**Hand-over after the visit to a trouser and jacket factory**

The customer slits welt pockets on one machine and sews them on another, and loses panels whenever the two don't line up. They want one automatic laser pocket welting machine: a pattern sewing machine with a laser, which cuts the pocket mouth and sews the welt round it in one loading. We expect to sell 300 a year.

**The work**
- Pattern field 350 x 200 mm. Pockets up to 180 mm long, with two seams 14 mm apart.
- Cloth and welt together up to 2.5 mm thick. Panels weigh up to 1 kg. Welts arrive folded and pressed.
- Up to 2,700 stitches a minute on the long seams, with 2.5 mm stitches.
- About 200 pockets an hour with one operator.
- At least 25 mm of opening to load the work.

**The place**
- A bay 1,550 mm wide and 2,000 mm deep, on a mezzanine that allows 320 kg per machine.
- The work surface must be 880 mm above the floor, level with the tables on either side.
- Operators lean on the front edge; allow 300 N.
- Single-phase 220 V, 2,600 W at most. Shop air at 0.5 MPa.
- Lint everywhere, two shifts a day.

**Safety and care**
- Laser guarding to IEC 60825-1, and sewing machine safety to ISO 10821. One stop button must end all motion and the beam. Smoke must not reach the operator.
- The operator changes the bobbin many times a shift, and must need no tools for it.

**Money**
The customer compares us with two separate machines. To win, our build cost should stay near 9,000 euros.

## Design

## What the pocket asks of the machine

Two seams 14 mm apart and a foot 7 mm wide need 21 mm of open slot, so the clamp gets a slot of 22 mm. It is 212 mm long for the 180 mm pocket, and the facing's slot below it is 202 mm.

The hard load is the feed. It may move only while the needle is out of the cloth. With a 41 mm stroke that is about 200° of each turn, or 12.4 ms at 2,700 a minute. A 2.5 mm step in that time needs 4 x 0.0025 / 0.0124² = 65 m/s².

At 200 pockets an hour each has 18 s. The long seams take 2 x 180 / 2.5 = 144 stitches, or 3.2 s. The rest is for loading, cutting and tacks.

## One feed under two tools

| Choice | Taken | Weighed against it | Why the other loses |
|---|---|---|---|
| Cutting and sewing | needle and laser stand still; one XY feed serves both | laser on its own gantry | two more axes to pay for, and two coordinate systems to keep aligned |
| Laser source | 100 W glass CO2 tube, 80 x 1,250 mm | compact metal RF tube | dearer; the 2,000 mm bay has room for glass |
| Tube position | along the arm | across, behind the arm | a long beam duct forward over the moving feed |
| Feed drive | 600 W servo with 4:1 gearbox | same servo, direct | 3 x 1.9 / 0.0159 = 358 N peak, too little |
| Bed and arm | sand-cast iron | welded plate | much welding and stress relief for a closed arm with bosses |

The laser stands 122 mm left of the needle, clear of the head. The pocket is loaded 131 mm to the needle's right. Cutting the far end of a 180 mm pocket therefore takes 131 + 122 + 90 = 343 mm of the 350 mm X travel.

## Moving the cloth between stitches

The Y carriage runs on two size 15 rails with four blocks. It carries a 30 x 40 mm beam with one size 20 rail for X. Each 20-tooth pulley moves its belt 100 mm a turn.

I estimate 8.6 kg moving in X. Add 1 kg of cloth and 3.1 kg for the rotor seen through the gearbox: 12.7 x 65 = 830 N. I allow 1,000 N with friction. The motor gives 1.9 x 4 / 0.0159 = 478 N, about 450 N after losses, and three times that at peak. Over the 18 s cycle the seam averages 1,000 x √(200/360) x √(3.2/18) = 314 N rms. That leaves √(450² − 314²) = 322 N rms for cutting, tacks and travel, still to be added up.

Y also carries the beam and the X motor, about 22.7 kg in all. At 2,700 a minute it would need 1,480 N, more than the 1,350 N peak. The end tacks therefore run at 1,400 a minute, which asks about 400 N, or 500 N with friction.

At the rear end of travel the Y plate stops 31 mm short of the arm's foot.

## Holding cloth and welt

A stainless lower plate with a 0.5 mm phenolic facing slides on the table. The clamp frame comes down on it, with sponge strips that meet the cloth first. Two hinged blades hold the folded welt.

Two 20 mm cylinders lift the frame through a bell crank. They pull 2 x 132 N at 0.5 MPa. The lever arms are 30 and 41 mm at both ends of travel, so the lift is 193 N against about 35 N of clamp weight. A 10 mm cylinder then pushes a 10° wedge under a keeper. With friction of 0.15 its 39 N becomes about 80 N of hold-down. A 1 kg panel needs up to 65 N to follow the feed; whether it slips must be worked out from the cloth's friction.

On 2.5 mm of work the highest clip screw passes 2.2 mm under the lifted foot.

## Needle, hook and foot

A 750 W servo turns the main shaft directly. A middle bearing halves the shaft's 742 mm span. The needle bar and its clamp weigh about 0.12 kg and see 2,310 m/s² at the bottom, so the rod pulls 280 N. Both ends of the rod run on needle bearings, and wicks oil the needle bar's bronze bushes. A 40:20 belt turns the hook twice per stitch. The inner foot has its own stepper: 0.6 N m on a 13 mm crank gives about 46 N.

## Beam, smoke and scraps

Two mirrors fold the beam down to a 76.2 mm lens. Its focus lies 77.5 − 76.2 = 1.3 mm above the table, within the cloth. A cylinder lifts the nozzle 25 mm when it isn't cutting. One tube draws smoke from above; a pipe under the table draws from below and ends in a black beam stop.

## Materials and processes at 300 a year

| Pieces | Material | Process | What it asks of the shape |
|---|---|---|---|
| Bed, arm | cast iron | sand casting, milling | draft, stock on milled faces |
| Stand | steel S235 | sawn tube, welded | vents in closed tubes |
| Work table, clamp frame, lower plate | stainless 304 | laser; table also bent | broken edges where cloth and hands pass |
| Beam, Y plate, carriage, cheeks | aluminium 6061-T6 | sawn or milled | few set-ups, low moving mass |
| Needle rod, take-up lever | aluminium 7075-T6 | milled | seats for drawn-cup bearings |
| Needle bar, crank pin | 16MnCr5 | turned, case-hardened, ground | round bearing faces that can be ground |
| Housing sides, cabinet, thin covers | steel DC01 | laser and brake | clinch nuts, as thin sheet holds no thread |
| Tube saddles | acetal, which insulates | milled | split at the tube's middle, so that it drops in |
| Sheath | acrylic | laser, bent hot | one open strip |

No large press tools are needed for the sheet metal, which suits the cost aim. Motors, rails, belts, cylinders, hook, laser, cooler and filter are bought.

## Leads that must follow the feed

The X motor lead and the clamp hoses rise through a standing loop of conduit to the Y carriage. The hoses then roll in a second loop to the clamp arm. High voltage stays inside the cabinet and the laser housing.

The stop button acts through a safety relay. It drops the contactor of the drives and the laser supply, and a dump valve vents the cylinders. That alone would drop the raised clamp on the operator's fingers. A piloted check valve under the clamp's solenoid valve therefore keeps the lifting air in cylinders and hose. The solenoid valve switches to lift when its current goes, so that it can't open the check valve. The clamp's 35 N need 35 / 193 x 0.5 = 0.09 MPa of the 0.5 MPa shut in. A hand release lets this air out for repairs. Cooler and fume filter run on.

## Building it and getting back in

The stand comes first, then the bed with hook shaft, trimmer and Y drive. Feed, tables and clamp follow. The arm is set on a dowel and a diamond pin, then come the laser and its housing. Last, the mirrors are aligned and the laser offset is taught.

The bobbin is reached by pulling off a magnetic cover. The hook belt is harder: motor cover, motor, coupling, motor bell, key, belt hatch and rear bearing must come out first.

## Check against the brief

| Target | Verdict |
|---|---|
| Field 350 x 200 mm | open: the feed travels it, but the rail blocks touch their rubber stops at both ends, so the stops must move outward to allow for tolerance. This pocket clamp opens only 202 x 22 mm of it; the buyer must say if that will do |
| 180 mm pocket, seams 14 mm apart | length met: 202 mm open, 343 mm of X used. Width not shown: 22 mm leaves the foot 0.5 mm a side, less play and belt stretch, which are still to be worked out |
| Work 2.5 mm thick | met: 2.2 mm left under the foot |
| 2,700 stitches a minute, 1 kg panel | to be tested: 1,000 N with friction against 1,350 N peak; belt life unproven |
| 200 pockets an hour | to be tested: loading, cutting, tacks and hood must fit in the 14.8 s beside the seams |
| Opening 25 mm | met: 31.5 mm under the sponge strips |
| Bay 1,550 x 2,000 mm | met: about 1,370 x 1,810 mm over screen, switches and housing |
| 320 kg | to be weighed: estimates run from 245 to 275 kg |
| Surface at 880 mm | met, on levelling castors |
| 300 N on the front edge | to be tested: 74 MPa in a table arm at its counterbored hole; stress and sag of the corners beyond the arms are still to be worked out |
| 220 V, 2,600 W | not shown: with the laser off, servos (1,950 W), cooler and filter (320 W) and 24 V supply (240 W) are rated at 2,510 W before losses; the draw over the cycle must be worked out |
| Air at 0.5 MPa | met: the cylinder forces above are worked at it |
| IEC 60825-1, ISO 10821, smoke | not met: the beam can be reached round the sheath, and the handwheel can catch a sleeve; the rest is to be tested |
| One stop button | not met: the raised nozzle can fall. To be tested: the circuit covers drives, air and laser, and the raised clamp, which needs 0.09 MPa, is held by 0.5 MPa shut in; how long it stays up is unproven, and so is that a lowered clamp stays down |
| Bobbin without tools | met: the cover pulls off its magnet, though the hand must reach about 300 mm in under the table |
| Lint, two shifts a day | not met: the rail blocks have wipers and the belt idlers sealed bearings, but the vents of control box, laser cabinet and laser housing have no filter; they need filter mats, and the cooling of drives and laser supply a test behind them |
| 9,000 euros | not costed, which must be done before release; the shared feed, glass tube and bent sheet serve it |

The weak spots come from my own choices:
- The pocket hangs 388 mm ahead of one rail whose blocks stand 96 mm apart, so block play grows fourfold at the needle. The blocks' preload must be chosen to suit.
- Six belt teeth carry each feed force. The rotor's share doesn't pass through them, which leaves up to (1,000 − 3.1 x 65) / 6 = 133 N a tooth. If the belt's rating is lower, grip or belt must grow.
- The sheath ends 25 mm above the table and is partly open at the rear, so a hand can reach the beam. An interlocked hood must close over the cutting zone before the beam can fire; its size and its share of the 18 s are still to be worked out.
- The handwheel always turns with the main shaft. It can catch a sleeve, so a spring must keep it uncoupled from its shaft until it is pushed in. The clutch, the spring and the stop that keeps the wheel on are still to be worked out.
- The check valve sits at the valve bank, so a torn hose would still drop the raised clamp. Each cylinder needs one on its lifting port instead.
- A stop in mid seam also turns the clamp's valve to lift. If the lock lets go before the lines are empty, the air left in them can raise the clamp against foot and needle. The lock needs a valve that keeps its position without current, and a check valve.
- A stop also vents the laser's lift cylinder, so the raised nozzle can fall 25 mm. It needs the same two valves as the lock, as a solenoid valve that switched to lowering could open the check valve.
- The large bent covers need deburring by hand.

The model that follows still lacks the hood, sprung handwheel, filter mats, these valves and the wider-set stops. I won't release it until all are in and the open sums are done.

design.py (build123d, millimetres) builds the pieces and their assembly, and ends with product, the parts list, where each made piece names the folder of its shop programs. Its other words: bodies: what moves as one, the first standing still; joins: how the copies of a body hold; joints: a tree, each at 0 in the pose drawn; stops: copies that meet at the end of a range; loops: pins that close a linkage; couples: gears, screws, belts and cables; springs: their two ends; cables: drawn only; order: each copy with the way it comes from, and how far; show: about six seconds of the product at work; along: threaded on before the wire is fixed; beside: lies by the product; bends: pressed aside as the other moves; in_place: wound, tied or threaded where it sits; yearly: how many are made in a year; spec: the ratings, loads, sizes and flows of such a product; drives: what moves each axis; tools: tool points with their payload; unit: two parts of one bought reducer or screw. Part 1 of 7:

FILE: design.py
"""Automatic laser pocket welting machine: a 350 x 200 pattern sewer with a CO2 laser beside its arm."""

import math
from functools import cache
from typing import NamedTuple

from build123d import *


LEFT, RIGHT, FRONT, BACK, DOWN, UP = (-1, 0, 0), (1, 0, 0), (0, -1, 0), (0, 1, 0), (0, 0, -1), (0, 0, 1)
SIDES = (-1, 1)
ADD, CUT = Mode.ADD, Mode.SUBTRACT
DOWEL_FIT, BEARING_FIT = 0.02, 0.02  # by so much the holes of pressed m6 dowels, the N7 seats of ball bearings and the R6 seats of drawn cups are under size
EDGE_BREAK = 0.3  # on the cut edges of sheet that hands or cloth meet
FLAT = 0.5  # depth of the flats that set screws bear on

# ---------------------------------------------------------------- Sizes
# Unless a unit has its own frame, sizes count from the needle hole in the top of the work table.
TABLE_HEIGHT = 880
FLOOR = -TABLE_HEIGHT

# Stand and wooden table
BOARD_L, BOARD_W, BOARD_T, BOARD_TOP = 1330, 780, 45, -100
BOARD_X, BOARD_Y, BAND_T = -99, 455, 2
BOARD_UNDER = BOARD_TOP - BOARD_T
TUBE_W, TUBE_H, TUBE_WALL, TUBE_R = 60, 40, 2, 4
STAND_SPAN, STAND_L, STAND_Y = 1170, 970, 335
STAND_XS = [BOARD_X + s * STAND_SPAN / 2 for s in SIDES]
LEG_YS, CASTOR_H, CASTOR_PITCH = (240, 640), 82, 880
LEG_L = BOARD_UNDER - FLOOR - CASTOR_H - 2 * TUBE_H
SHELF_L, SHELF_T, SHELF_LIP, SHELF_TOP = 1090, 2, 25, -668
BOARD_HOLES = [(235, 795, 40), (-198, 780, 104), (25, 185, 30), (425, 580, 20)]  # cable ways: x, y, diameter

# Work table and what carries it
TABLE_X, TABLE_Y, TABLE_T, TABLE_LIP, TABLE_BEND = (-562, 538), (-360, 190), 3, 47, 5
TABLE_ARM_X, TABLE_ARM_W, TABLE_ARM_H, NOSE_BEVEL = 351, 20, 40, 6
CROSS_BAR_Y, CROSS_BAR_W = -252, 20
PANEL_X, PANEL_Y, PANEL_NOTCH = 510, (191, 545), (134, 256)
POST_D, POST_L = 20, 97
TABLE_POSTS, PANEL_POSTS = [(-288, 168), (433, 168)], [(s * 435, 515) for s in SIDES]
SPACER_YS, SPACER_D = (110, 490), 30
NEEDLE_PLATE = (124, 70)
NEEDLE_GUIDE = (10, 8, 1)  # head, shank, height of the head
WRIST_SEAT = 9.97  # holds the 10 mm cup of an HK0608 in light metal
STATION_Y, STATION_Z, STATION_DEEP, STATION_H, KNOB_REACH = -353, -74, 80, 60, 45  # back and top of the switch stations, which stand out ahead of the table's lip
STATION_W, STATION_LEAD_X = 90, TABLE_ARM_X - 35  # their leads come in beside the bracket

# Bed
BED_Y, BED_TOP, BED_FLOOR, BED_FLOOR_T, BED_FEET = (-60, 812), -TABLE_T, -78, 8, -90
BED_W, NOSE_W, FLANGE_W, BED_WALL, FLANGE_T, STOCK, DRAFT = 90, 62, 118, 11, 12, 3, 1.5
BED_FOOT_POINTS = [(s * 55, y) for s in SIDES for y in (150, 778)]
PAD_TOP, HOOK_Z, HOOK_SHAFT_D, HOOK_RELIEF = -72, -32, 12, 0.2
HOOK_BEARINGS = [(30, 1), (400, 1), (742, -1)]  # where the open face of each block lies, and which way the block runs
TRIMMER_AT, TRIM_ANGLE, FIXED_KNIFE_T, MOVING_KNIFE_T, MOVING_KNIFE_Z = (34, 8), 35, 0.8, 2, -8
KNIFE_X, KNIFE_EDGE_Y, KNIFE_PRESS_Y, KNIFE_BEND_Y, KNIFE_SLOPE = -1.5, 7, 19, 23, 8.5  # the fixed knife slopes down from its bend to its edge
HOOK_LEAD = 44  # degrees from the hook's point to the needle, with the needle bar at the top; they meet as the needle has risen 2 mm
HOOK_MAGNET_AT, HOOK_COVER_Y, HOOK_COVER_T, HOOK_KNOB_Z = (0, -37), BED_Y[0] - 1.6, 1.5, -58

# Arm and head
SHAFT_Z, SHAFT_D, CRANK_R, ROD_L = 230, 20, 20.5, 50
ARM_TOP, ARM_W, PILLAR_W, ARM_WALL, ARM_END = 310, 40, 55, 7, 800
THROAT_Y, THROAT_R, PILLAR_Y, ARM_FOOT_Y, ARM_FOOT_W, ARM_FOOT_TOP = 672, 90, 692, (664, 780), 74, 17
ARM_WINDOWS = [(140, 360), (386, 440), (600, 765)]
MIDDLE_BEARING_Y, BEARING_PLATE, BEARING_PLATE_T = 407, (27, (366, 460)), 5  # front face of the middle bearing; half width and ends of the plate that it hangs from
VANE_Y, NEEDLE_SENSOR_Z, FOOT_SENSOR_AT = MIDDLE_BEARING_Y - 7, SHAFT_Z + 26, (-48, 37, 187)
OIL_TANK_AT, WICK_HOLE = (8, 175), (-10, 276)
THREAD_WIRE_AT = (32, -8, 182)
HEAD_X, HEAD_Y, HEAD_WALL_Y, CHIN, HEAD_STEP = (-88, 42), (-18, 62), 44, 103, 158
FACE_Y, FACE_WALL = -45, 4
PRESSER_X, BAR_D, BUSH_D, BOSS_TOP, BOSS_UNDER = -19, 8, 12, 138, 284
NEEDLE_TIP, NEEDLE_BAR_END, NEEDLE_BAR_L = 23, 56, 252
ANCHOR, TAKE_UP_ARM, TAKE_UP_LINK, THREAD_EYE = (-34, 266), 36, 42, (62, 282)
ANCHOR_FACE, SHOULDER_L, LINK_T = 19.6, 6, 5.8
THREAD_GUIDES = [(37, y, 172) for y in (14, 28)]  # the thread runs up to the take-up lever through one, and down through the other
WIPER_AT, WIPER_PORT_Z = (-72, 22), 146
FOOT_MOTOR, FOOT_MOTOR_Y, FOOT_CRANK_R, FOOT_SWING, FOOT_PIN = (-63, 216), 58, 13, 60, (-48, 190)
FOOT_SOLE, FOOT_LIFT = 23, 22
HANDWHEEL_Y, HANDWHEEL_D, HANDWHEEL_SEAT = 250, 78, 46
HANDWHEEL_SHAFT_X, HANDWHEEL_X, HANDWHEEL_PIN_X = 17, HANDWHEEL_SEAT + 2.1, HANDWHEEL_SEAT + 8
MITRE_MODULE, MITRE_TEETH = 1.5, 28
BELL_L, HOOK_BELT_Y = 66, 760.5
HAND_HOLE, HATCH_T, JOCKEY_AT, JOCKEY_D = ((-32, 32), (25, 125)), 5, (12.4, 85), 28  # the jockey roller takes up 5 mm of a 680 mm belt
KEY_W, KEY_L, KEY_Y, KEY_SEAT = 6, 20, 815, 6.5  # parallel key to DIN 6885
GUARD_Y, GUARD_ZS, GUARD_REACH = 8, (190, 298), 84
GUARD_SEAT, GUARD_SLOT_L = 5.1, 7  # the guard is set in epoxy; its lower leg stands in a slot, which takes up the scatter of its bends
ARM_DOWEL_D, ARM_DOWEL_L = 8, 30  # a dowel locates the arm, and a diamond pin aims it
DIAMOND_D, DIAMOND_L, DIAMOND_LAND, DIAMOND_W, DIAMOND_SHANK_D, DIAMOND_SHANK_L, DIAMOND_FIT = 7.97, 16, 1.6, 6.4, 6, 9, 0.015  # locating pin DIN 6321 C 8 x 16, its shank n6 in an H7 hole
PLUGS, PLUG_SEAT = [(-18, 151), (9, 139)], -37.5

# Feed
X_TRAVEL, Y_TRAVEL, BELT_W, BELT_T, BELT_PITCH, GRIP_PITCH = 350, 200, 15, 1.7, 5, 21  # HTD 5M belts: 1.7 of back and 2.1 of tooth
FEED_RATIO, FEED_GEAR_L = 4, 45  # the planetary stage of each feed motor
Y_RAIL_X, Y_RAIL_MID, Y_RAIL_Z, Y_RAIL_L, RAIL_PITCH = 110, 460, -13, 340, 60  # size 15 rails, sunk below the table
LEDGE_X, LEDGE_Y, LEDGE_T, BOLT_X = (92, 130), (262, 658), 14, 100
Y_BLOCK_YS, Y_PLATE_Z, Y_PLATE_T, Y_PLATE_Y = (315.5, 404.5), 11, 20, (287, 433)
Y_BELT_X, Y_BELT_Z, Y_IDLER_Y, Y_MOTOR_Y, Y_MOTOR_X, Y_GRIP_Y = 62, -48, 310, 710, 94, 360
BEAM_X, BEAM_L, BEAM_Y, BEAM_Z = 10, 580, (285, 315), (31, 71)
IDLER_SEATS = (80, 88)  # milled faces of the bed's wall
X_RAIL_Z, X_BLOCK_PITCH = 51, 96  # size 20 rail
X_BELT_Y, X_BELT_Z, X_IDLER_X, X_MOTOR_X, X_MOTOR_Y = 333.5, 55, -215, 235, 365.5
GRIP_FOOT, GRIP_NECK, GRIP_SLOT = 4, 8, 11  # the slots that the belt grips run in are too narrow for a finger
GRIP_L, GRIP_SCREW_X, GRIP_TEETH, GROOVE_W, GROOVE_DEPTH = 44, 17.5, 6, 3, 2.2  # grooves for HTD 5M teeth
FLAG_T, Y_FLAG_AT, X_FLAG_Y = 2, (38, Y_GRIP_Y - 5), 292  # steel flags pass 1 mm over the home sensors
CONDUIT_D, CONDUIT_TOP, CABLE_ARM_H, CABLE_ARM_T = 21, 180, 75, 3
CABLE_ARMS = [(Y_RAIL_X, 502, Y_PLATE_Z + Y_PLATE_T), (Y_RAIL_X, 850, BOARD_TOP)]  # the conduit stands in a loop between them
BUNDLE_D, BUNDLE_Y, BUNDLE_CLIP_XS = 16, 405, (50, 20)  # the hoses roll in a second loop, from a clip on the Y plate to one on the clamp arm
BELT_GUARD_X, BELT_GUARD_Y, BELT_GUARD_T, BELT_GUARD_RISE, BELT_FLOOR_X = (-282, 272), (305.5, 356), 1.5, 6, 206
FEED_COVER_X, FEED_COVER_Y, FEED_COVER_TOP = (142, 328), (660, 904), -1  # the X motor passes over it with room for a finger

# Clamp arm; its x counts from the middle of the carriage
CARRIAGE_X, CARRIAGE_W, CARRIAGE_Y, CARRIAGE_Z = 185, 174, (245, 255), (5.6, 76)
CHEEK_X, CHEEK_T, CHEEK_TOP, CHEEK_UNDER, CHEEK_END = 12, 10, 123, 82, 345
LIFT_PLATE_W, LIFT_PLATE_Y, LIFT_PLATE_Z = 130, (120, 128), (38, 126)
SLIDER_W, SLIDER_Y, SLIDER_Z, GUIDE_X, CLAMP_LIFT = 98, (103, 107), (8, 105), 29.5, 32
LEVER_PIVOT, LEVER_NOSE, LEVER_CROSS = (182, 78), (141, 62), (170.5, 108)  # y and z of its three pins
CYLINDER_X, CYLINDER_PIVOT_Y, CYLINDER_STROKE = 39, 334, 25
EYE_D, EYE_W, CYLINDER_PIN_D = 8, 16, 10  # eyes of a 20 mm cylinder to ISO 6432
HOSE_CLIP_AT = (75, 350, CHEEK_TOP - 9)

# Pocket clamp; it counts from the middle of the pocket, at the underside of the facing
POCKET_AT, POCKET_L = (131, -103, 0.1), 200
POCKET_SLOT = 22  # room for the foot on two seams 14 apart, in work up to 3 thick
LOWER_X, LOWER_Y, LOWER_T, FACING_T = (-283, 214), (-125, 273), 1, 0.5
RIM_Z, FRAME_GAP = LOWER_T + FACING_T, 1  # the grip strips meet the work first, and the frame springs so much further down onto the rim
FRAME_Z, FRAME_T, WINDOW_X = RIM_Z + FRAME_GAP, 5, 157
FRAME_TOP = FRAME_Z + FRAME_T
RAIL_HOLE_XS, RAIL_HOLE_YS, GAUGE_HOLES = (WINDOW_X + 6, WINDOW_X + 14), (-42, -30, -18, 18, 30, 42), [(-174, 98), (-178, 42), (-26, 185)]
BAG_PLATE_Z, STRIP_T = (5, 10), 5
BLADE_Z, BLADE_T, PAD_T = 1.3, 1, 1  # the rubber under a welt blade is squeezed by 0.2
WELT_Y, WELT_Z, WELT_BAR, CLIP_X, PIVOT_X = 79, FRAME_TOP + 4, (313, 16, 8), 93.5, 162  # shut on the thickest work, the clip screws pass 1.7 under the lifted foot
ROTARY_X, ROTARY_W, ROTARY_Z = (171, 199), 54, (3, 19)  # the rotary cylinders are sunk in the frame
HOSE_BLOCK_AT = (178, 160)
LOCK_Y, LOCK_Z, LOCK_X, LOCK_COLLAR_X = 193, 16, (-207, 22), -52
LOCK_GUIDE_XS, LOCK_STROKE, LOCK_TAPER, LOCK_TIP_R, LOCK_NUT_L = (-169, -4), 25, 10, 1.5, 16
LOCK_ROD_L = LOCK_X[1] - LOCK_X[0] - LOCK_NUT_L  # from its tip to its coupling nut

# Laser; the housing counts from the middle of its lower front edge
LASER_X, FUME_X, BEAM_TUBE_D, FUME_D, LASER_LIFT = -122, -193, 26, 32, 25
HOUSING_AT, HOUSING_W, HOUSING_L, HOUSING_H = (-149, -48, 320), 188, 1398, 192
HOUSING_T, HOUSING_FLOOR_T, LID_T, HOUSING_LIP = 2, 3, 1.5, 20
DISPLAY_AT, DISPLAY, LAMP_AT, BUTTON_AT = (-31, 117), (85, 51), (-59, 67), (-15, 67)
PORT_X, FUME_PORT_X, PORT_Y = LASER_X - HOUSING_AT[0], FUME_X - HOUSING_AT[0], -HOUSING_AT[1]
LASER_TUBE_X, LASER_TUBE_Z, LASER_TUBE_Y, LASER_TUBE_D, LASER_TUBE_L = -30, 128, 130, 80, 1250
SADDLE_YS, SADDLE_T, MIRROR_SHELF_Z, MIRROR_BLOCK = (380, 1130), 15, 100, 50
NOZZLE_BLOCK_Z, NOZZLE_BLOCK_R, NOZZLE_TIP, LENS_Z, SHEATH_FOOT = (104, 125), 27, 22, 77.5, 25
LENS_T, LENS_RING_T, ORIFICE_D, ORIFICE_L, THROAT_D = 2, 1.6, 4, 3, 8  # the O-ring on the lens is 2 thick when free
BEAM_TUBE_FOOT = LENS_Z + LENS_T / 2 + LENS_RING_T
WASTE_D, WASTE_WALL, WASTE_Z, SPIGOT_D, SPIGOT_Y, SPIGOT_Z = 50, 3, (-88, BED_TOP - 5), 25, (18, 57), -36
WASTE_WAY = (LASER_X, 180, 40)  # for its hose, in the wooden table
HOSE_PORT, LID_SWITCH_AT = (37, 148), (HOUSING_W / 2 - HOUSING_T, 745, 169)
CABINET_X, CABINET_Y, CABINET_T = (-334, -136), (BELT_GUARD_Y[1] + Y_TRAVEL + 100, 845), 2  # the feed stops short of it with room for a hand
CABINET_WALL_XS = (CABINET_X[0], -270)  # where its front and rear walls end; the door closes the rest
CABINET_GROMMET, RISER = 96, ((-217, -148), (684, 818))  # hoses and leads come up through both into the housing
LASER_SUPPLY, LASER_SUPPLY_AT = (140, 262, 85), (-215, 110)
LASER_BRACKET_Y, LASER_BRACKET_X = (168, 258), -43
MARKER_XS, MARKER_Y, MARKER_ARM_TOP, MARKER_Z = (36, 141), -20, 506, (399, 447)
THUMB_SCREW_Z, TIE_X, LEAD_PLUG_AT = MARKER_Z[1] - 5, 115, (37, 12, 520)

# Touch panel, thread stand and lamp
SCREEN_POST_AT, SCREEN_POST_D, SCREEN_POST_TOP = (488, 580), 32, 250
SCREEN, SCREEN_GLASS, SCREEN_Z, SCREEN_TURN, SCREEN_TILT = (305, 198, 40), (234, 128), 174, -20, 8
SCREEN_REACH, TILT_BOSS_D, TILT_BOSS_L, SOCKET_D, SOCKET_L, POLE_FLAT = 76, 16, 36, 29, 34, 7.5
POLE_D, POLE_TOP, SPOOL_ARM_Z, GUIDE_BAR_Z, DISH_XS, DISH_Y, DISH_D = 18, 700, 266, 668, (-235, -97), 31, 134

# Control box on the shelf
BOX_AT, BOX_L, BOX_W, BOX_H, BOX_T = (215, 440, SHELF_TOP), 420, 360, 200, 2
EARTH_POINTS = [(192, 66), (130, 68)]
PEDAL_AT, PLUG_AT = (40, -230), (375, 1000)
BOARD_SIZE, BOARD_HOLE_PITCH, BOARD_AT = (180, 120), (168, 108), (95, -105, 8)

# ---------------------------------------------------------------- Frames of the units
MACHINE = Pos(0, 0, TABLE_HEIGHT)
CARRIAGE = MACHINE * Pos(CARRIAGE_X, 0, 0)
CLAMP = MACHINE * Pos(POCKET_AT)
HOUSING = MACHINE * Pos(HOUSING_AT)
POST = MACHINE * Pos(SCREEN_POST_AT)
SCREEN_PIVOT = POST * Pos(0, 0, SCREEN_Z) * Rot(Z=SCREEN_TURN)
SCREEN_BACK = SCREEN_PIVOT * Rot(X=-SCREEN_TILT) * Pos(0, -SCREEN_REACH, 0)
BOX = MACHINE * Pos(BOX_AT)


def at(point, way=UP, x=None):
    """A place at point whose Z axis points along way."""
    return Plane(point, x_dir=x, z_dir=way).location


def meet(a, reach_a, b, reach_b):
    """The pin that lies reach_a from a and reach_b from b, to the right of the line from a to b."""
    gap = math.dist(a, b)
    u, v = (b[0] - a[0]) / gap, (b[1] - a[1]) / gap
    along = (reach_a**2 - reach_b**2 + gap**2) / (2 * gap)
    aside = math.sqrt(reach_a**2 - along**2)
    return a[0] + u * along + v * aside, a[1] + v * along - u * aside


def across(pin, y):
    """A pin of the head's linkage, given by x and z, at depth y."""
    return pin[0], y, pin[1]


def link_place(a, b, y):
    """A link whose X runs from pin a to pin b, with its front face at y."""
    return at(across(a, y), BACK, (b[0] - a[0], 0, b[1] - a[1]))


CRANK_PIN, WRIST_PIN = (0, SHAFT_Z + CRANK_R), (0, SHAFT_Z + CRANK_R - ROD_L)
TAKE_UP_PIN = meet(CRANK_PIN, TAKE_UP_ARM, ANCHOR, TAKE_UP_LINK)
FOOT_CRANK_PIN = (FOOT_MOTOR[0] + FOOT_CRANK_R * math.cos(math.radians(FOOT_SWING)), FOOT_MOTOR[1] + FOOT_CRANK_R * math.sin(math.radians(FOOT_SWING)))
FOOT_LINK_L = math.dist(FOOT_CRANK_PIN, FOOT_PIN)


def pulley_r(teeth):
    """Radius over the teeth of an HTD 5M pulley."""
    return teeth * BELT_PITCH / (2 * math.pi) - 0.57


def clip_rise(d):
    """From the middle of a clipped hose to the face that its clip is screwed to."""
    return d / 2 + 3.5


def clip_screw(d):
    """Where the head of a clip's screw bears."""
    return -d / 2 - 8.5, 0, clip_rise(d) - 1


Y_BELT_TOP, X_BELT_TOP = Y_BELT_Z + pulley_r(20) + BELT_T, X_BELT_Z + pulley_r(20) + BELT_T
CONDUIT_ENDS = [(x, y + off, z + CABLE_ARM_H - 10) for (x, y, z), off in zip(CABLE_ARMS, (-CABLE_ARM_T - clip_rise(CONDUIT_D), clip_rise(CONDUIT_D)))]
CONDUIT_CLIPS = [MACHINE * at(end, way, RIGHT) for end, way in zip(CONDUIT_ENDS, (BACK, FRONT))]
BUNDLE_ZS = (Y_PLATE_Z + Y_PLATE_T + clip_rise(BUNDLE_D), CHEEK_TOP - clip_rise(BUNDLE_D))
BUNDLE_CLIPS = [unit * at((x, BUNDLE_Y, z), way, BACK) for unit, x, z, way in zip((MACHINE, CARRIAGE), BUNDLE_CLIP_XS, BUNDLE_ZS, (DOWN, UP))]

# ---------------------------------------------------------------- Screws
# Set screws, and all screws in the head, the bed and what moves, go in with medium thread lock.
PITCH = {2.5: 0.45, 3: 0.5, 4: 0.7, 5: 0.8, 6: 1, 8: 1.25, 10: 1.5, 12: 1.75}
CLEARANCE = {3: 3.4, 4: 4.5, 5: 5.5, 6: 6.6, 8: 9, 4.8: 5.5, 6.3: 6.6}
CAP_HEAD = {3: 5.5, 4: 7, 5: 8.5, 6: 10, 8: 13}
COUNTERBORE = {3: 6.5, 4: 8, 5: 10, 6: 11, 8: 15}


class Screws(NamedTuple):
    """Like screws that go in from one side. points: where their heads bear; grip: what they pass before the thread holds."""

    name: str
    size: str
    grip: float
    way: tuple
    points: list
    unit: Location = MACHINE
    body: str = "frame"

    @property
    def standard(self):
        return self.size.split()[0]

    @property
    def d(self):
        return float(self.size.split()[1].lstrip("M").split("x")[0])

    @property
    def length(self):
        return float(self.size.split("x")[1])

    def seats(self, frame=Location()):
        return [frame.inverse() * self.unit * at(p, self.way) for p in self.points]

    def some(self, first, last):
        return self._replace(points=self.points[first:last])


def grid(xs, ys, zs):
    return [(x, y, z) for x in xs for y in ys for z in zs]


def both(offset, middle=0):
    return [middle - offset, middle + offset]


def row(count, pitch, middle=0):
    return [middle + (k - (count - 1) / 2) * pitch for k in range(count)]


# Stand and tables
BOARD_SCREWS = Screws("Board screw", "TAPPING 6.3x32", TUBE_WALL, DOWN, grid(STAND_XS, (120, 440, 770), [BOARD_UNDER - TUBE_WALL]))
BED_BOLTS = Screws("Bed bolt", "ISO4762 M8x70", 56.6, DOWN, [(x, y, BOARD_UNDER - 1.6) for x, y in BED_FOOT_POINTS])
TABLE_ARM_BOLTS = Screws("Table arm bolt", "ISO4762 M8x150", 133.6, UP, grid(both(TABLE_ARM_X), SPACER_YS, [BED_TOP - 10]))
POST_BOLTS = Screws("Post bolt", "ISO4762 M6x60", BOARD_T + 1.6, DOWN, [(x, y, BOARD_UNDER - 1.6) for x, y in TABLE_POSTS + PANEL_POSTS])
CROSS_BAR_SCREWS = [Screws("Cross bar screw", "ISO4762 M6x35", TABLE_ARM_W, way, [(way[0] * (TABLE_ARM_X + TABLE_ARM_W / 2), CROSS_BAR_Y, BED_TOP - CROSS_BAR_W / 2)]) for way in (LEFT, RIGHT)]
TABLE_SCREWS = Screws("Table screw", "ISO10642 M4x12", TABLE_T, UP, grid(both(TABLE_ARM_X), (-204, -30), [0]) + grid(row(3, 225), [CROSS_BAR_Y], [0]) + grid(both(NOSE_W - 6), [55], [0]) + [(x, y, 0) for x, y in TABLE_POSTS])
LIP_SCREWS = Screws("Table screw", "ISO10642 M4x12", TABLE_T, FRONT, grid(both(TABLE_ARM_X), [TABLE_Y[0]], [-28]))
PANEL_SCREWS = Screws("Table screw", "ISO10642 M4x12", TABLE_T, UP, grid(both(TABLE_ARM_X), (225, 525), [0]) + grid(both(BOLT_X), [222], [0]) + [(x, y, 0) for x, y in PANEL_POSTS])
CUTTING_PLATE_SCREWS = Screws("Cutting plate screw", "ISO10642 M4x8", TABLE_T, UP, grid((-187, -92), (-52, 30), [0]))
BEAM_STOP_SCREWS = [Screws("Beam stop screw", "ISO7380 M4x10", WASTE_WALL, way, [(LASER_X, way[1] * WASTE_D / 2, WASTE_Z[0] + 7)]) for way in (FRONT, BACK)]
NEEDLE_PLATE_SCREWS = Screws("Needle plate screw", "ISO10642 M4x10", TABLE_T, UP, grid(both(NOSE_W - 6), both(26), [0]))
FEED_COVER_SCREWS = Screws("Wood screw", "TAPPING 4.8x22", 1.5, UP, grid([FEED_COVER_X[1] + 11], (690, 815), [BOARD_TOP + 1.5]))
# Bed
BLOCK_SCREWS = Screws("Bearing block screw", "ISO4762 M5x20", 12, UP, [(x, y + way * 8, PAD_TOP + 12) for y, way in HOOK_BEARINGS for x in both(27)])
TRIMMER_SCREWS = Screws("Trimmer screw", "ISO4762 M4x12", 4, UP, grid([TRIMMER_AT[0] + 6], (TRIMMER_AT[1] - 41, TRIMMER_AT[1] + 16), [PAD_TOP + 4]))
FINGER_SCREWS = Screws("Finger screw", "ISO10642 M3x8", TABLE_T, UP, grid(both(6), [-19], [0]))
BLADE_SCREWS = Screws("Fixed knife screw", "ISO10642 M3x8", TABLE_T, UP, grid(both(6, KNIFE_X), [KNIFE_BEND_Y + 6.5], [0]))
KNIFE_PRESSURE_SCREWS = Screws("Knife pressure screw", "ISO4026 M3x3", 0, UP, [(KNIFE_X, KNIFE_PRESS_Y, (KNIFE_PRESS_Y + 1.1 - KNIFE_BEND_Y) * math.tan(math.radians(KNIFE_SLOPE)))])
KNOB_SCREWS = Screws("Cover screw", "ISO7380 M4x8", HOOK_COVER_T, BACK, [(0, HOOK_COVER_Y + HOOK_COVER_T, HOOK_KNOB_Z)])
KNIFE_SCREWS = Screws("Moving knife screw", "ISO7380 M4x8", MOVING_KNIFE_T, UP, [(*TRIMMER_AT, MOVING_KNIFE_Z + MOVING_KNIFE_T)], body="trimmer")
BED_COVER_SCREWS = Screws("Flush cover screw", "ISO10642 M4x10", TABLE_T, UP, grid(both(BED_W - 5), (270, 650), [0]))
Y_RAIL_SCREWS = Screws("Y rail screw", "ISO4762 M4x16", 7.2, UP, grid(both(Y_RAIL_X), row(6, RAIL_PITCH, Y_RAIL_MID), [Y_RAIL_Z + 7.2]))
Y_STOP_SCREWS = Screws("Y stop screw", "ISO7380 M5x16", 8, UP, grid(both(Y_RAIL_X + 12), both(181, Y_RAIL_MID), [Y_RAIL_Z + 8]))
Y_MOTOR_SCREWS = Screws("Y motor screw", "ISO4762 M5x16", 7, RIGHT, grid([Y_MOTOR_X + 7], both(24.75, Y_MOTOR_Y), both(24.75, Y_BELT_Z)))
Y_SENSOR_SCREWS = Screws("Y sensor screw", "ISO4762 M3x8", 5, UP, [(38, Y_GRIP_Y + Y_TRAVEL + 14, 5)])
# Arm
ARM_BOLTS = Screws("Arm bolt", "ISO4762 M8x30", ARM_FOOT_TOP - BED_TOP, UP, grid(both(ARM_FOOT_W - 9), (679, 744), [ARM_FOOT_TOP]))
ARM_DOWELS, ARM_LUGS = [(x, 761) for x in both(ARM_FOOT_W - 9)], [(666, 690), (733, 770)]
FACE_SCREWS = Screws("Face screw", "ISO4762 M5x20", 12, FRONT, grid((-46, 16), [HEAD_Y[0] - 12], [294]))
CHIN_SCREWS = Screws("Chin screw", "ISO7380 M4x20", 13, FRONT, grid((-36, -9.5), [HEAD_Y[0] - 13], [117]))
TOP_COVER_SCREWS = Screws("Top cover screw", "ISO7380 M4x10", 3, UP, grid(both(26), (110, 505, 782), [ARM_TOP + 3]))
MAIN_MOTOR_SCREWS = Screws("Main motor screw", "ISO4762 M6x85", BELL_L + 8, BACK, grid(both(31.8), [ARM_END + BELL_L + 8], both(31.8, SHAFT_Z)))
MOTOR_COVER_SCREWS = [Screws("Cover screw", "ISO7380 M4x8", 1.5, way, grid([way[0] * 53.5], (ARM_END + 14, ARM_END + 52), [SHAFT_Z])) for way in (LEFT, RIGHT)]
FOOT_MOTOR_SCREWS = Screws("Foot motor screw", "ISO4762 M3x12", 8, FRONT, grid(both(15.5, FOOT_MOTOR[0]), [FOOT_MOTOR_Y - 8], both(15.5, FOOT_MOTOR[1])))
WIPER_SCREWS = Screws("Wiper screw", "ISO4762 M4x25", 18, LEFT, grid([-81], (-6, 10), [147]))
CRANK_SCREWS = Screws("Crank set screw", "ISO4026 M6x8", 0, DOWN, [(0, 35, SHAFT_Z - 18 + FLAT)], body="main shaft")
MITRE_SCREWS = Screws("Mitre set screw", "ISO4026 M5x6", 0, UP, [(0, HANDWHEEL_Y + 29, SHAFT_Z + 16 - FLAT)], body="main shaft")
UPPER_PULLEY_SCREWS = Screws("Upper pulley set screw", "ISO4026 M6x8", 0, UP, [(0, HOOK_BELT_Y - 16, SHAFT_Z + 18 - FLAT)], body="main shaft")
LOWER_PULLEY_SCREWS = Screws("Lower pulley set screw", "ISO4026 M4x5", 0, UP, [(0, HOOK_BELT_Y - 14, HOOK_Z + 11 - FLAT)], body="hook shaft")
HOOK_SCREWS = Screws("Hook set screw", "ISO4026 M4x4", 0, UP, [(0, 23, HOOK_Z + 8)], body="hook shaft")
VANE_SCREWS = Screws("Vane screw", "ISO4762 M5x10", 0, UP, [(0, VANE_Y, SHAFT_Z + 20 - FLAT)], body="main shaft")  # locks the middle bearing; with the needle up, its head stands under the needle sensor
BEARING_HANGER_SCREWS = Screws("Bearing hanger screw", "ISO10642 M5x16", BEARING_PLATE_T, UP, grid(both(18), [MIDDLE_BEARING_Y + 8], [ARM_TOP + BEARING_PLATE_T]))
BEARING_PLATE_SCREWS = Screws("Bearing plate screw", "ISO7380 M5x12", BEARING_PLATE_T, UP, grid(both(18), both(40, sum(BEARING_PLATE[1]) / 2), [ARM_TOP + BEARING_PLATE_T]))
HATCH_SCREWS = Screws("Belt hatch screw", "ISO4762 M5x16", HATCH_T, BACK, grid(both(40), [ARM_END + HATCH_T], both(40, sum(HAND_HOLE[1]) / 2)))
SIDE_MITRE_SCREWS = Screws("Side mitre set screw", "ISO4026 M4x5", 0, UP, [(27.5, HANDWHEEL_Y, SHAFT_Z + 10 - FLAT)], body="handwheel")
NEEDLE_CLAMP_SCREWS = Screws("Needle clamp screw", "ISO4026 M5x6", 0, FRONT, [across(WRIST_PIN, -10)], body="needle bar")
NEEDLE_SCREWS = Screws("Needle screw", "ISO4026 M3x3", 0, FRONT, [(0, -4, NEEDLE_BAR_END + 5)], body="needle bar")
BRACKET_SCREWS = Screws("Guide bracket screw", "ISO4026 M5x6", 0, FRONT, [(PRESSER_X, -10, FOOT_PIN[1])], body="presser bar")
FOOT_SCREWS = Screws("Foot screw", "ISO4762 M3x8", 3.5, RIGHT, [(PRESSER_X + 5, 0, FOOT_SOLE + 25)], body="presser bar")
FOOT_CRANK_SCREWS = Screws("Foot crank set screw", "ISO4026 M3x4", 0, LEFT, [(FOOT_MOTOR[0] - 6, 38, FOOT_MOTOR[1])], body="foot crank")
# Feed
Y_BLOCK_SCREWS = Screws("Y block screw", "ISO4762 M4x10", 5.5, UP, [(x + u, y + v, Y_PLATE_Z + 5.5) for x in both(Y_RAIL_X) for y in Y_BLOCK_YS for u in both(13) for v in both(13)], body="y carriage")
Y_GRIP_SCREWS = Screws("Grip screw", "ISO10642 M3x12", GRIP_FOOT, UP, grid(both(GRIP_PITCH / 2, Y_BELT_X), both(GRIP_SCREW_X, Y_GRIP_Y), [Y_BELT_TOP + GRIP_FOOT]), body="y carriage")
Y_NECK_SCREWS = Screws("Grip block screw", "ISO4762 M4x16", 7, UP, grid([Y_BELT_X], both(7, Y_GRIP_Y), [Y_PLATE_Z + 7]), body="y carriage")
BEAM_SCREWS = Screws("Beam screw", "ISO4762 M6x50", 32, UP, grid((-68, -25, 25, 70), [305], [BEAM_Z[1] - 8]), body="y carriage")
X_RAIL_SCREWS = Screws("X rail screw", "ISO4762 M5x20", 9, FRONT, grid(row(8, RAIL_PITCH, BEAM_X), [BEAM_Y[0] - 9], [X_RAIL_Z]), body="y carriage")
X_STOP_SCREWS = Screws("X stop screw", "ISO4762 M5x35", 25.5, FRONT, grid(both(4.5 * RAIL_PITCH, BEAM_X), [BEAM_Y[0] - 25.5], [X_RAIL_Z]), body="y carriage")
X_BRACKET_SCREWS = Screws("X bracket screw", "ISO4762 M6x60", X_MOTOR_Y - BEAM_Y[1], BACK, grid((275, 292), [X_MOTOR_Y], [BEAM_Z[0] + 8]) + [(284, X_MOTOR_Y, BEAM_Z[1] - 8)], body="y carriage")
X_MOTOR_SCREWS = Screws("X motor screw", "ISO4762 M5x14", 7, BACK, grid(both(24.75, X_MOTOR_X), [X_MOTOR_Y + 7], both(24.75, X_BELT_Z)), body="y carriage")
IDLER_PLATE_SCREWS = Screws("Idler plate screw", "ISO4762 M5x16", 8, BACK, grid([X_IDLER_X - 42], [BEAM_Y[1] + 8], both(10, X_BELT_Z)), body="y carriage")
X_SENSOR_SCREWS = Screws("X sensor screw", "ISO4762 M3x10", 5, UP, [(CARRIAGE_X + 31, 300, BEAM_Z[1] + 5)], body="y carriage")
BELT_GUARD_SCREWS = Screws("Belt guard screw", "ISO7380 M4x16", BELT_GUARD_RISE + BELT_GUARD_T, UP, grid((-240, -45, 160), [BELT_GUARD_Y[0] + 5], [BEAM_Z[1] + BELT_GUARD_RISE + BELT_GUARD_T]), body="y carriage")
BELT_FLOOR_SCREWS = Screws("Cover screw", "ISO7380 M4x8", BELT_GUARD_T, DOWN, [(x + u, BEAM_Y[0] + 10, BEAM_Z[0] - BELT_GUARD_T) for x in both(BELT_FLOOR_X) for u in both(40)], body="y carriage")
BRACKET_EARTH_SCREWS = Screws("Bracket earth screw", "ISO7380 M4x8", 0.8, RIGHT, [(X_MOTOR_X + 65.8, 340, 55)], body="y carriage")
X_PULLEY_SCREWS = Screws("Feed pulley set screw", "ISO4026 M4x4", 0, UP, [(X_MOTOR_X, X_BELT_Y + 14, X_BELT_Z + 13)], body="x pulley")
Y_PULLEY_SCREWS = Screws("Feed pulley set screw", "ISO4026 M4x4", 0, UP, [(Y_BELT_X + 14, Y_MOTOR_Y, Y_BELT_Z + 13)], body="y pulley")
Y_FLAG_SCREWS = Screws("Flag screw", "ISO10642 M3x8", FLAG_T, DOWN, grid([Y_FLAG_AT[0]], both(8, Y_FLAG_AT[1]), [Y_PLATE_Z - FLAG_T]), body="y carriage")
CABLE_ARM_SCREWS = [Screws(name, size, CABLE_ARM_T, UP, grid([x], (y - 100, y - 76), [z + CABLE_ARM_T]), body=body) for (x, y, z), (name, size, body) in zip(CABLE_ARMS, (("Cable arm screw", "ISO7380 M5x12", "y carriage"), ("Wood screw", "TAPPING 4.8x22", "frame")))]
CONDUIT_CLIP_SCREWS = [Screws("Hose clip screw", "ISO7380 M3x4", 1, DOWN, [clip_screw(CONDUIT_D)], clip, body) for clip, body in zip(CONDUIT_CLIPS, ("y carriage", "frame"))]
BUNDLE_CLIP_SCREWS = [Screws(name, size, 1, DOWN, [clip_screw(BUNDLE_D)], clip, body) for clip, (name, size, body) in zip(BUNDLE_CLIPS, (("Bundle clip screw", "ISO7380 M3x8", "y carriage"), ("Hose clip screw", "ISO7380 M3x4", "x carriage")))]
# Clamp arm
CHEEK_MID = CHEEK_X + CHEEK_T / 2
X_BLOCK_SCREWS = Screws("X block screw", "ISO4762 M5x10", 4.5, FRONT, [(x + u, CARRIAGE_Y[1] - 4.5, z) for x in both(X_BLOCK_PITCH / 2) for u in both(18) for z in both(16, X_RAIL_Z)], CARRIAGE, "x carriage")
CHEEK_SCREWS = Screws("Cheek screw", "ISO4762 M5x16", 4.5, BACK, grid(both(CHEEK_MID), [CARRIAGE_Y[0] + 4.5], (18, 51)), CARRIAGE, "x carriage")
LIFT_PLATE_SCREWS = Screws("Lift plate screw", "ISO4762 M5x20", 8, FRONT, grid(both(CHEEK_MID), [LIFT_PLATE_Y[0]], [114]), CARRIAGE, "x carriage")
LIFT_PLATE_LOW_SCREWS = Screws("Lift plate low screw", "ISO10642 M5x20", 8, FRONT, grid(both(CHEEK_MID), [LIFT_PLATE_Y[0]], [47]), CARRIAGE, "x carriage")
GUIDE_SCREWS = Screws("Guide block screw", "ISO4762 M3x8", 4.7, BACK, [(x + u, LIFT_PLATE_Y[0] + 4.7, z) for x in both(GUIDE_X) for u in both(10) for z in both(7.5, 84)], CARRIAGE, "x carriage")
ARM_COVER_SCREWS = Screws("Flush cover screw", "ISO10642 M4x10", 3, UP, grid(both(CHEEK_MID), (215, 310), [CHEEK_TOP + 3]), CARRIAGE, "x carriage")
BASE_SCREWS = Screws("Base plate screw", "ISO10642 M5x16", 4, DOWN, grid(row(3, 70), [sum(CARRIAGE_Y) / 2], [CARRIAGE_Z[0] - 4]), CARRIAGE, "x carriage")
X_GRIP_SCREWS = Screws("Grip screw", "ISO10642 M3x12", GRIP_FOOT, UP, grid(both(GRIP_SCREW_X), both(GRIP_PITCH / 2, X_BELT_Y), [X_BELT_TOP + GRIP_FOOT]), CARRIAGE, "x carriage")
GRIP_BLOCK_SCREWS = [Screws("Grip block screw", "ISO4762 M4x16", CHEEK_T, way, grid([way[0] * (CHEEK_X + CHEEK_T)], [X_BELT_Y], (87.5, 96)), CARRIAGE, "x carriage") for way in (LEFT, RIGHT)]
HOSE_CLIP_SCREWS = Screws("Hose clip screw", "ISO7380 M3x4", 1, DOWN, [(HOSE_CLIP_AT[0] - 14, HOSE_CLIP_AT[1], CHEEK_TOP - 1)], CARRIAGE, "x carriage")
X_FLAG_SCREWS = Screws("Flag screw", "ISO10642 M3x8", FLAG_T, DOWN, grid([CHEEK_MID], both(8, X_FLAG_Y), [CHEEK_UNDER - FLAG_T]), CARRIAGE, "x carriage")
SLIDER_SCREWS = Screws("Slider screw", "ISO4762 M4x8", 4, FRONT, grid(both(GUIDE_X), [SLIDER_Y[0]], (67.5, 92.5)), CARRIAGE, "clamp")
LUG_SCREWS = Screws("Lug screw", "ISO10642 M4x12", 4, FRONT, grid([0], [SLIDER_Y[0]], both(5.5, LEVER_NOSE[1])), CARRIAGE, "clamp")
HANGER_SCREWS = Screws("Hanger screw", "ISO4762 M5x12", 4, FRONT, grid(both(36), [SLIDER_Y[0]], [19]), CARRIAGE, "clamp")
FRAME_SCREWS = Screws("Frame screw", "ISO10642 M4x16", FRAME_T, DOWN, grid(row(3, 48), [113], [POCKET_AT[2] + FRAME_Z]), CARRIAGE, "clamp")
# Pocket clamp
PIVOT_SCREWS = Screws("Pivot block screw", "ISO4762 M3x8", 5, UP, [(x, y + v, FRAME_TOP + 5) for x in both(PIVOT_X) for y in both(WELT_Y) for v in both(10)] + grid(LOCK_GUIDE_XS, both(10, LOCK_Y), [FRAME_TOP + 5]), CLAMP, "clamp")
ROTARY_SCREWS = Screws("Rotary cylinder screw", "ISO4762 M3x8", 3.5, UP, [(ROTARY_X[1] - 8, y + v, FRAME_TOP + 3.5) for y in both(WELT_Y) for v in both(ROTARY_W / 2 + 5)], CLAMP, "clamp")
LOCK_CYLINDER_SCREWS = Screws("Lock cylinder screw", "ISO4762 M3x6", 3, UP, grid((LOCK_X[1] + 36, LOCK_X[1] + 94), [LOCK_Y - 10], [FRAME_TOP + 3]), CLAMP, "clamp")
HOSE_BLOCK_SCREWS = Screws("Hose block screw", "ISO4762 M3x16", 13, UP, grid(both(11, HOSE_BLOCK_AT[0]), [HOSE_BLOCK_AT[1]], [FRAME_TOP + 13]), CLAMP, "clamp")
BAG_PLATE_SCREWS = Screws("Bag plate screw", "ISO7380 M3x6", BAG_PLATE_Z[1] - FRAME_TOP, UP, grid(both(WINDOW_X + 6), both(6), [BAG_PLATE_Z[1]]), CLAMP, "clamp")
LOCK_COLLAR_SCREWS = Screws("Lock collar screw", "ISO4026 M3x4", 0, UP, [(LOCK_COLLAR_X, LOCK_Y, LOCK_Z + 6.5)], CLAMP, "lock")
CLIP_SCREWS = [Screws("Clip screw", "ISO7380 M4x8", 1.5, UP, grid(both(CLIP_X), [y], [WELT_Z + WELT_BAR[2] / 2 + 1.5]), CLAMP, f"{side} welt") for side, y in (("front", -WELT_Y), ("rear", WELT_Y))]
WELT_SET_SCREWS = [Screws("Welt set screw", "ISO4026 M3x5", 0, way, [(x, way[1] * (WELT_Y + out), WELT_Z) for x, out in zip(both(PIVOT_X - 12), (7.5, 7))], CLAMP, f"{side} welt") for side, way in (("front", FRONT), ("rear", BACK))]
# Laser
HOUSING_SCREW_X, HOUSING_SCREW_YS = HOUSING_W / 2 - 11, row(4, 440, HOUSING_L / 2)
LID_SCREWS = Screws("Short cover screw", "ISO7380 M4x6", LID_T, UP, grid(both(HOUSING_SCREW_X), HOUSING_SCREW_YS, [HOUSING_H]) + [(x, y, HOUSING_H) for y in (12, HOUSING_L - 12) for x in both(47)], HOUSING)
LID_SWITCH_SCREWS = Screws("Lid switch screw", "ISO7380 M4x10", HOUSING_T, RIGHT, grid([HOUSING_W / 2], both(9, LID_SWITCH_AT[1]), [LID_SWITCH_AT[2]]), HOUSING)
SIDE_SCREWS = [Screws("Cover screw", "ISO7380 M4x8", HOUSING_FLOOR_T, DOWN, grid([x], row(4, 400, HOUSING_L / 2), [0]), HOUSING) for x in both(HOUSING_SCREW_X)]
END_SCREWS = [Screws("Cover screw", "ISO7380 M4x8", HOUSING_T, way, grid(both(HOUSING_SCREW_X), [y], (43, 147)) + grid(both(52), [y], [15]), HOUSING) for way, y in ((FRONT, 0), (BACK, HOUSING_L))]
SADDLE_SCREWS = Screws("Saddle screw", "ISO4762 M5x16", HOUSING_FLOOR_T, DOWN, grid(both(32, LASER_TUBE_X), SADDLE_YS, [0]), HOUSING)
CAP_SCREWS = Screws("Saddle cap screw", "ISO4762 M5x25", 13, UP, grid(both(50, LASER_TUBE_X), SADDLE_YS, [LASER_TUBE_Z + 13]), HOUSING)
SHELF_POSTS = [(5, 100), (60, 100)]
SHELF_POST_SCREWS = Screws("Shelf post screw", "ISO4762 M6x16", HOUSING_FLOOR_T, DOWN, [(x, y, 0) for x, y in SHELF_POSTS], HOUSING)
MIRROR_SHELF_SCREWS = Screws("Mirror shelf screw", "ISO10642 M4x12", 3, UP, [(x, y, MIRROR_SHELF_Z + 3) for x, y in SHELF_POSTS], HOUSING)
MIRROR_BLOCK_SCREWS = Screws("Mirror block screw", "ISO4762 M4x10", 3, DOWN, [(LASER_TUBE_X + u, PORT_Y + v, MIRROR_SHELF_Z) for u, v in ((19, -5), (-5, 19))] + grid([PORT_X - 18], both(18, PORT_Y), [MIRROR_SHELF_Z]), HOUSING)
MIRROR_FRAMES = [HOUSING * at((LASER_TUBE_X, PORT_Y, LASER_TUBE_Z), DOWN, FRONT), HOUSING * at((PORT_X, PORT_Y, LASER_TUBE_Z), FRONT, RIGHT)]
MIRROR_SEATS = [frame * at((0, 0, 0), (1, 1, 0), UP) for frame in MIRROR_FRAMES]
MIRROR_SCREW_POINTS = [(19, 0, 7), (-14, -13, 7), (-14, 13, 7)]
MIRROR_SCREWS = [Screws("Mirror screw", "ISO4762 M3x14", 8.1, UP, MIRROR_SCREW_POINTS, seat) for seat in MIRROR_SEATS]
COLLAR_SCREWS = Screws("Collar screw", "ISO4762 M3x10", HOUSING_FLOOR_T, UP, [(PORT_X + 17 * math.cos(a), PORT_Y + 17 * math.sin(a), HOUSING_FLOOR_T) for a in map(math.radians, (0, 120, 240))], HOUSING)
ELBOW_SCREWS = Screws("Elbow screw", "ISO4762 M3x6", 3, UP, grid([FUME_PORT_X], [PORT_Y - 27], [HOUSING_FLOOR_T + 3]) + grid([FUME_PORT_X + 27], [PORT_Y], [HOUSING_FLOOR_T + 3]), HOUSING)
LASER_BRACKET_SCREWS = Screws("Laser bracket screw", "ISO4762 M6x16", 6, LEFT, grid([LASER_BRACKET_X - 6], both(28, sum(LASER_BRACKET_Y) / 2), (235, 275)))
HOUSING_SCREWS = Screws("Housing screw", "ISO4762 M6x10", HOUSING_FLOOR_T, UP, grid((-140, -95), [sum(LASER_BRACKET_Y) / 2 + 28], [HOUSING_AT[2] + HOUSING_FLOOR_T]))
CABINET_TOP_SCREWS = Screws("Cabinet top screw", "ISO4762 M4x8", HOUSING_FLOOR_T, UP, grid((-212, -152), (CABINET_Y[0] + 14, CABINET_Y[1] - 14), [HOUSING_AT[2] + HOUSING_FLOOR_T]))
CABINET_SCREWS = Screws("Wood screw", "TAPPING 4.8x22", CABINET_T, UP, grid((-312, -240), [CABINET_Y[0] + 28], [BOARD_TOP + CABINET_T]) + grid([-312], [CABINET_Y[1] - 28], [BOARD_TOP + CABINET_T]))
DOOR_SCREWS = [Screws("Short cover screw", "ISO7380 M4x6", 1.5, way, grid([x + 9], [y + way[1] * 1.5], (-50, 270))) for way, x, y in zip((FRONT, BACK), CABINET_WALL_XS, CABINET_Y)]
LIFT_CYLINDER_SCREWS = Screws("Lift cylinder screw", "ISO4762 M4x65", 58, LEFT, grid([HEAD_X[0] - 58], [26], (178, 232)))
LIFT_PLATE_BOLTS = Screws("Nozzle block screw", "ISO4762 M4x25", 19, DOWN, grid(both(12, HEAD_X[0] - 29), [36], [NOZZLE_BLOCK_Z[1] - 19]), body="laser head")
TUBE_SET_SCREWS = Screws("Tube set screw", "ISO4026 M6x12", 0, FRONT, [(LASER_X, -BEAM_TUBE_D / 2 - 12, 114), (FUME_X, -FUME_D / 2 - 12, 114)], body="laser head")
SHEATH_SCREWS = Screws("Sheath screw", "ISO7380 M4x10", 2, FRONT, grid((-174, -142), [-NOZZLE_BLOCK_R - 2], [114]), body="laser head")
MARKER_ARM_SCREWS = Screws("Marker arm screw", "ISO4762 M4x8", 4, RIGHT, grid([HOUSING_AT[0] + HOUSING_W / 2 + 4], both(10, MARKER_Y + 8), [MARKER_ARM_TOP - 26]))
MARKER_SCREWS = Screws("Marker screw", "ISO4026 M5x5", 0, FRONT, grid(MARKER_XS, [MARKER_Y - 28], (MARKER_Z[0] + 10, MARKER_Z[1] - 16)))
# Panel, thread stand and controls
POST_FOOT_SCREWS = Screws("Post foot screw", "TAPPING 4.8x25", 4, UP, [(32 * math.cos(a), 32 * math.sin(a), BOARD_TOP + 4) for a in map(math.radians, (90, 210, 330))], POST)
SCREEN_SCREWS = Screws("Screen screw", "ISO4762 M4x8", 2, BACK, grid([0], [2], both(37.5)), SCREEN_BACK)
TILT_BOLTS = Screws("Tilt bolt", "ISO4762 M6x50", TILT_BOSS_L + 4, RIGHT, [(TILT_BOSS_L / 2 + 2, 0, 0)], SCREEN_PIVOT)
POLE_SET_SCREWS = Screws("Pole set screw", "ISO4026 M5x6", 0, BACK, [(0, POLE_D / 2 + 6, SCREEN_POST_TOP - 14)], POST * Rot(Z=SCREEN_TURN))
SPOOL_ARM_SCREWS = Screws("Spool arm screw", "ISO4762 M5x10", 2, BACK, grid([0], [POLE_FLAT + 2], both(6, SPOOL_ARM_Z)), POST)
GUIDE_BAR_SCREWS = Screws("Guide bar screw", "ISO4762 M5x12", 4, BACK, [(0, POLE_FLAT + 4, GUIDE_BAR_Z)], POST)
STATION_BRACKET_SCREWS = Screws("Station bracket screw", "ISO4762 M5x16", 4, DOWN, grid(both(TABLE_ARM_X), (STATION_Y + 22, STATION_Y + 62), [BED_TOP - TABLE_ARM_H - 4]))
STOP_BOX_SCREWS = Screws("Stop box screw", "ISO4762 M4x12", 4, BACK, [(x + u, STATION_Y + 4, STATION_Z - STATION_H / 2 + u) for x in both(TABLE_ARM_X) for u in both(17)])

# Units in the control box and on the shelf: width, depth, height and places; each has a foot tab at its front and rear
BOX_UNITS = {
    "Servo drive": ((50, 140, 160), [(-165, 70), (-100, 70), (-35, 70)]),
    "Stepper driver": ((30, 100, 76), [(20, 70)]),
    "Power supply": ((40, 140, 100), [(75, 70)]),
    "Mains filter": ((50, 80, 40), [(160, 90)]),
    "Contactor": ((45, 76, 86), [(-150, -100)]),
    "Safety relay": ((24, 96, 110), [(-75, -100)]),
}
SHELF_UNITS = {"Water cooler": ((250, 360, 340), [(-505, 440)]), "Fume filter": ((280, 300, 380), [(-200, 440)])}
VALVE_BANK, VALVE_BANK_AT, REGULATOR_AT = (148, 60, 55), (170, 718), (400, 770)  # both hang under the wooden table
VALVE_XS = row(8, 18)
CLAMP_VALVE, CHECK_VALVE_H = 4, 26  # the check valve under the clamp's solenoid valve holds up the clamp at a stop
SHELF_SCREWS = Screws("Shelf screw", "ISO4762 M4x12", SHELF_T, DOWN, [(x + u, y + v, SHELF_TOP - SHELF_T) for _, spots in SHELF_UNITS.values() for x, y in spots for u in both(100) for v in both(110)])
BOX_SCREWS = Screws("Box screw", "ISO4762 M4x6", BOX_T, UP, [(-185, -30, BOX_T), (185, 10, BOX_T)], BOX)
HOOD_SCREWS = [Screws("Short cover screw", "ISO7380 M4x6", 1.5, way, grid([way[0] * (BOX_L / 2 + 1.5)], both(130), [14]), BOX) for way in (LEFT, RIGHT)]
BOARD_FIXINGS = [(u, v) for u in both(BOARD_HOLE_PITCH[0] / 2) for v in both(BOARD_HOLE_PITCH[1] / 2)] + [(10, v) for v in both(36)]
BOARD_POINTS = [(BOARD_AT[0] + u, BOARD_AT[1] + v) for u, v in BOARD_FIXINGS]
MOTION_BOARD_SCREWS = Screws("Motion board screw", "ISO7380 M3x6", 1.6, UP, [(x, y, BOARD_AT[2] + 1.6) for x, y in BOARD_POINTS], BOX)
FAN_AT, SWITCH_GLAND, GLANDS = (150, 130), (-120, 130), [(-165, 140), (-100, 140), (-35, 140), (20, 162), (75, 162), (20, 110), (160, 30), (108, 30)]
FAN_SCREWS = Screws("Fan screw", "ISO7380 M4x12", BOX_T, BACK, grid(both(35.75, FAN_AT[0]), [BOX_W / 2], both(35.75, FAN_AT[1])), BOX)
VALVE_SCREWS = Screws("Wood screw", "TAPPING 4.8x22", 4, DOWN, grid([VALVE_BANK_AT[0]], both(VALVE_BANK[1] / 2 + 7, VALVE_BANK_AT[1]), [BOARD_UNDER - 4]))
REGULATOR_SCREWS = Screws("Wood screw", "TAPPING 4.8x22", 4, DOWN, grid([REGULATOR_AT[0]], both(32, REGULATOR_AT[1]), [BOARD_UNDER - 4]))
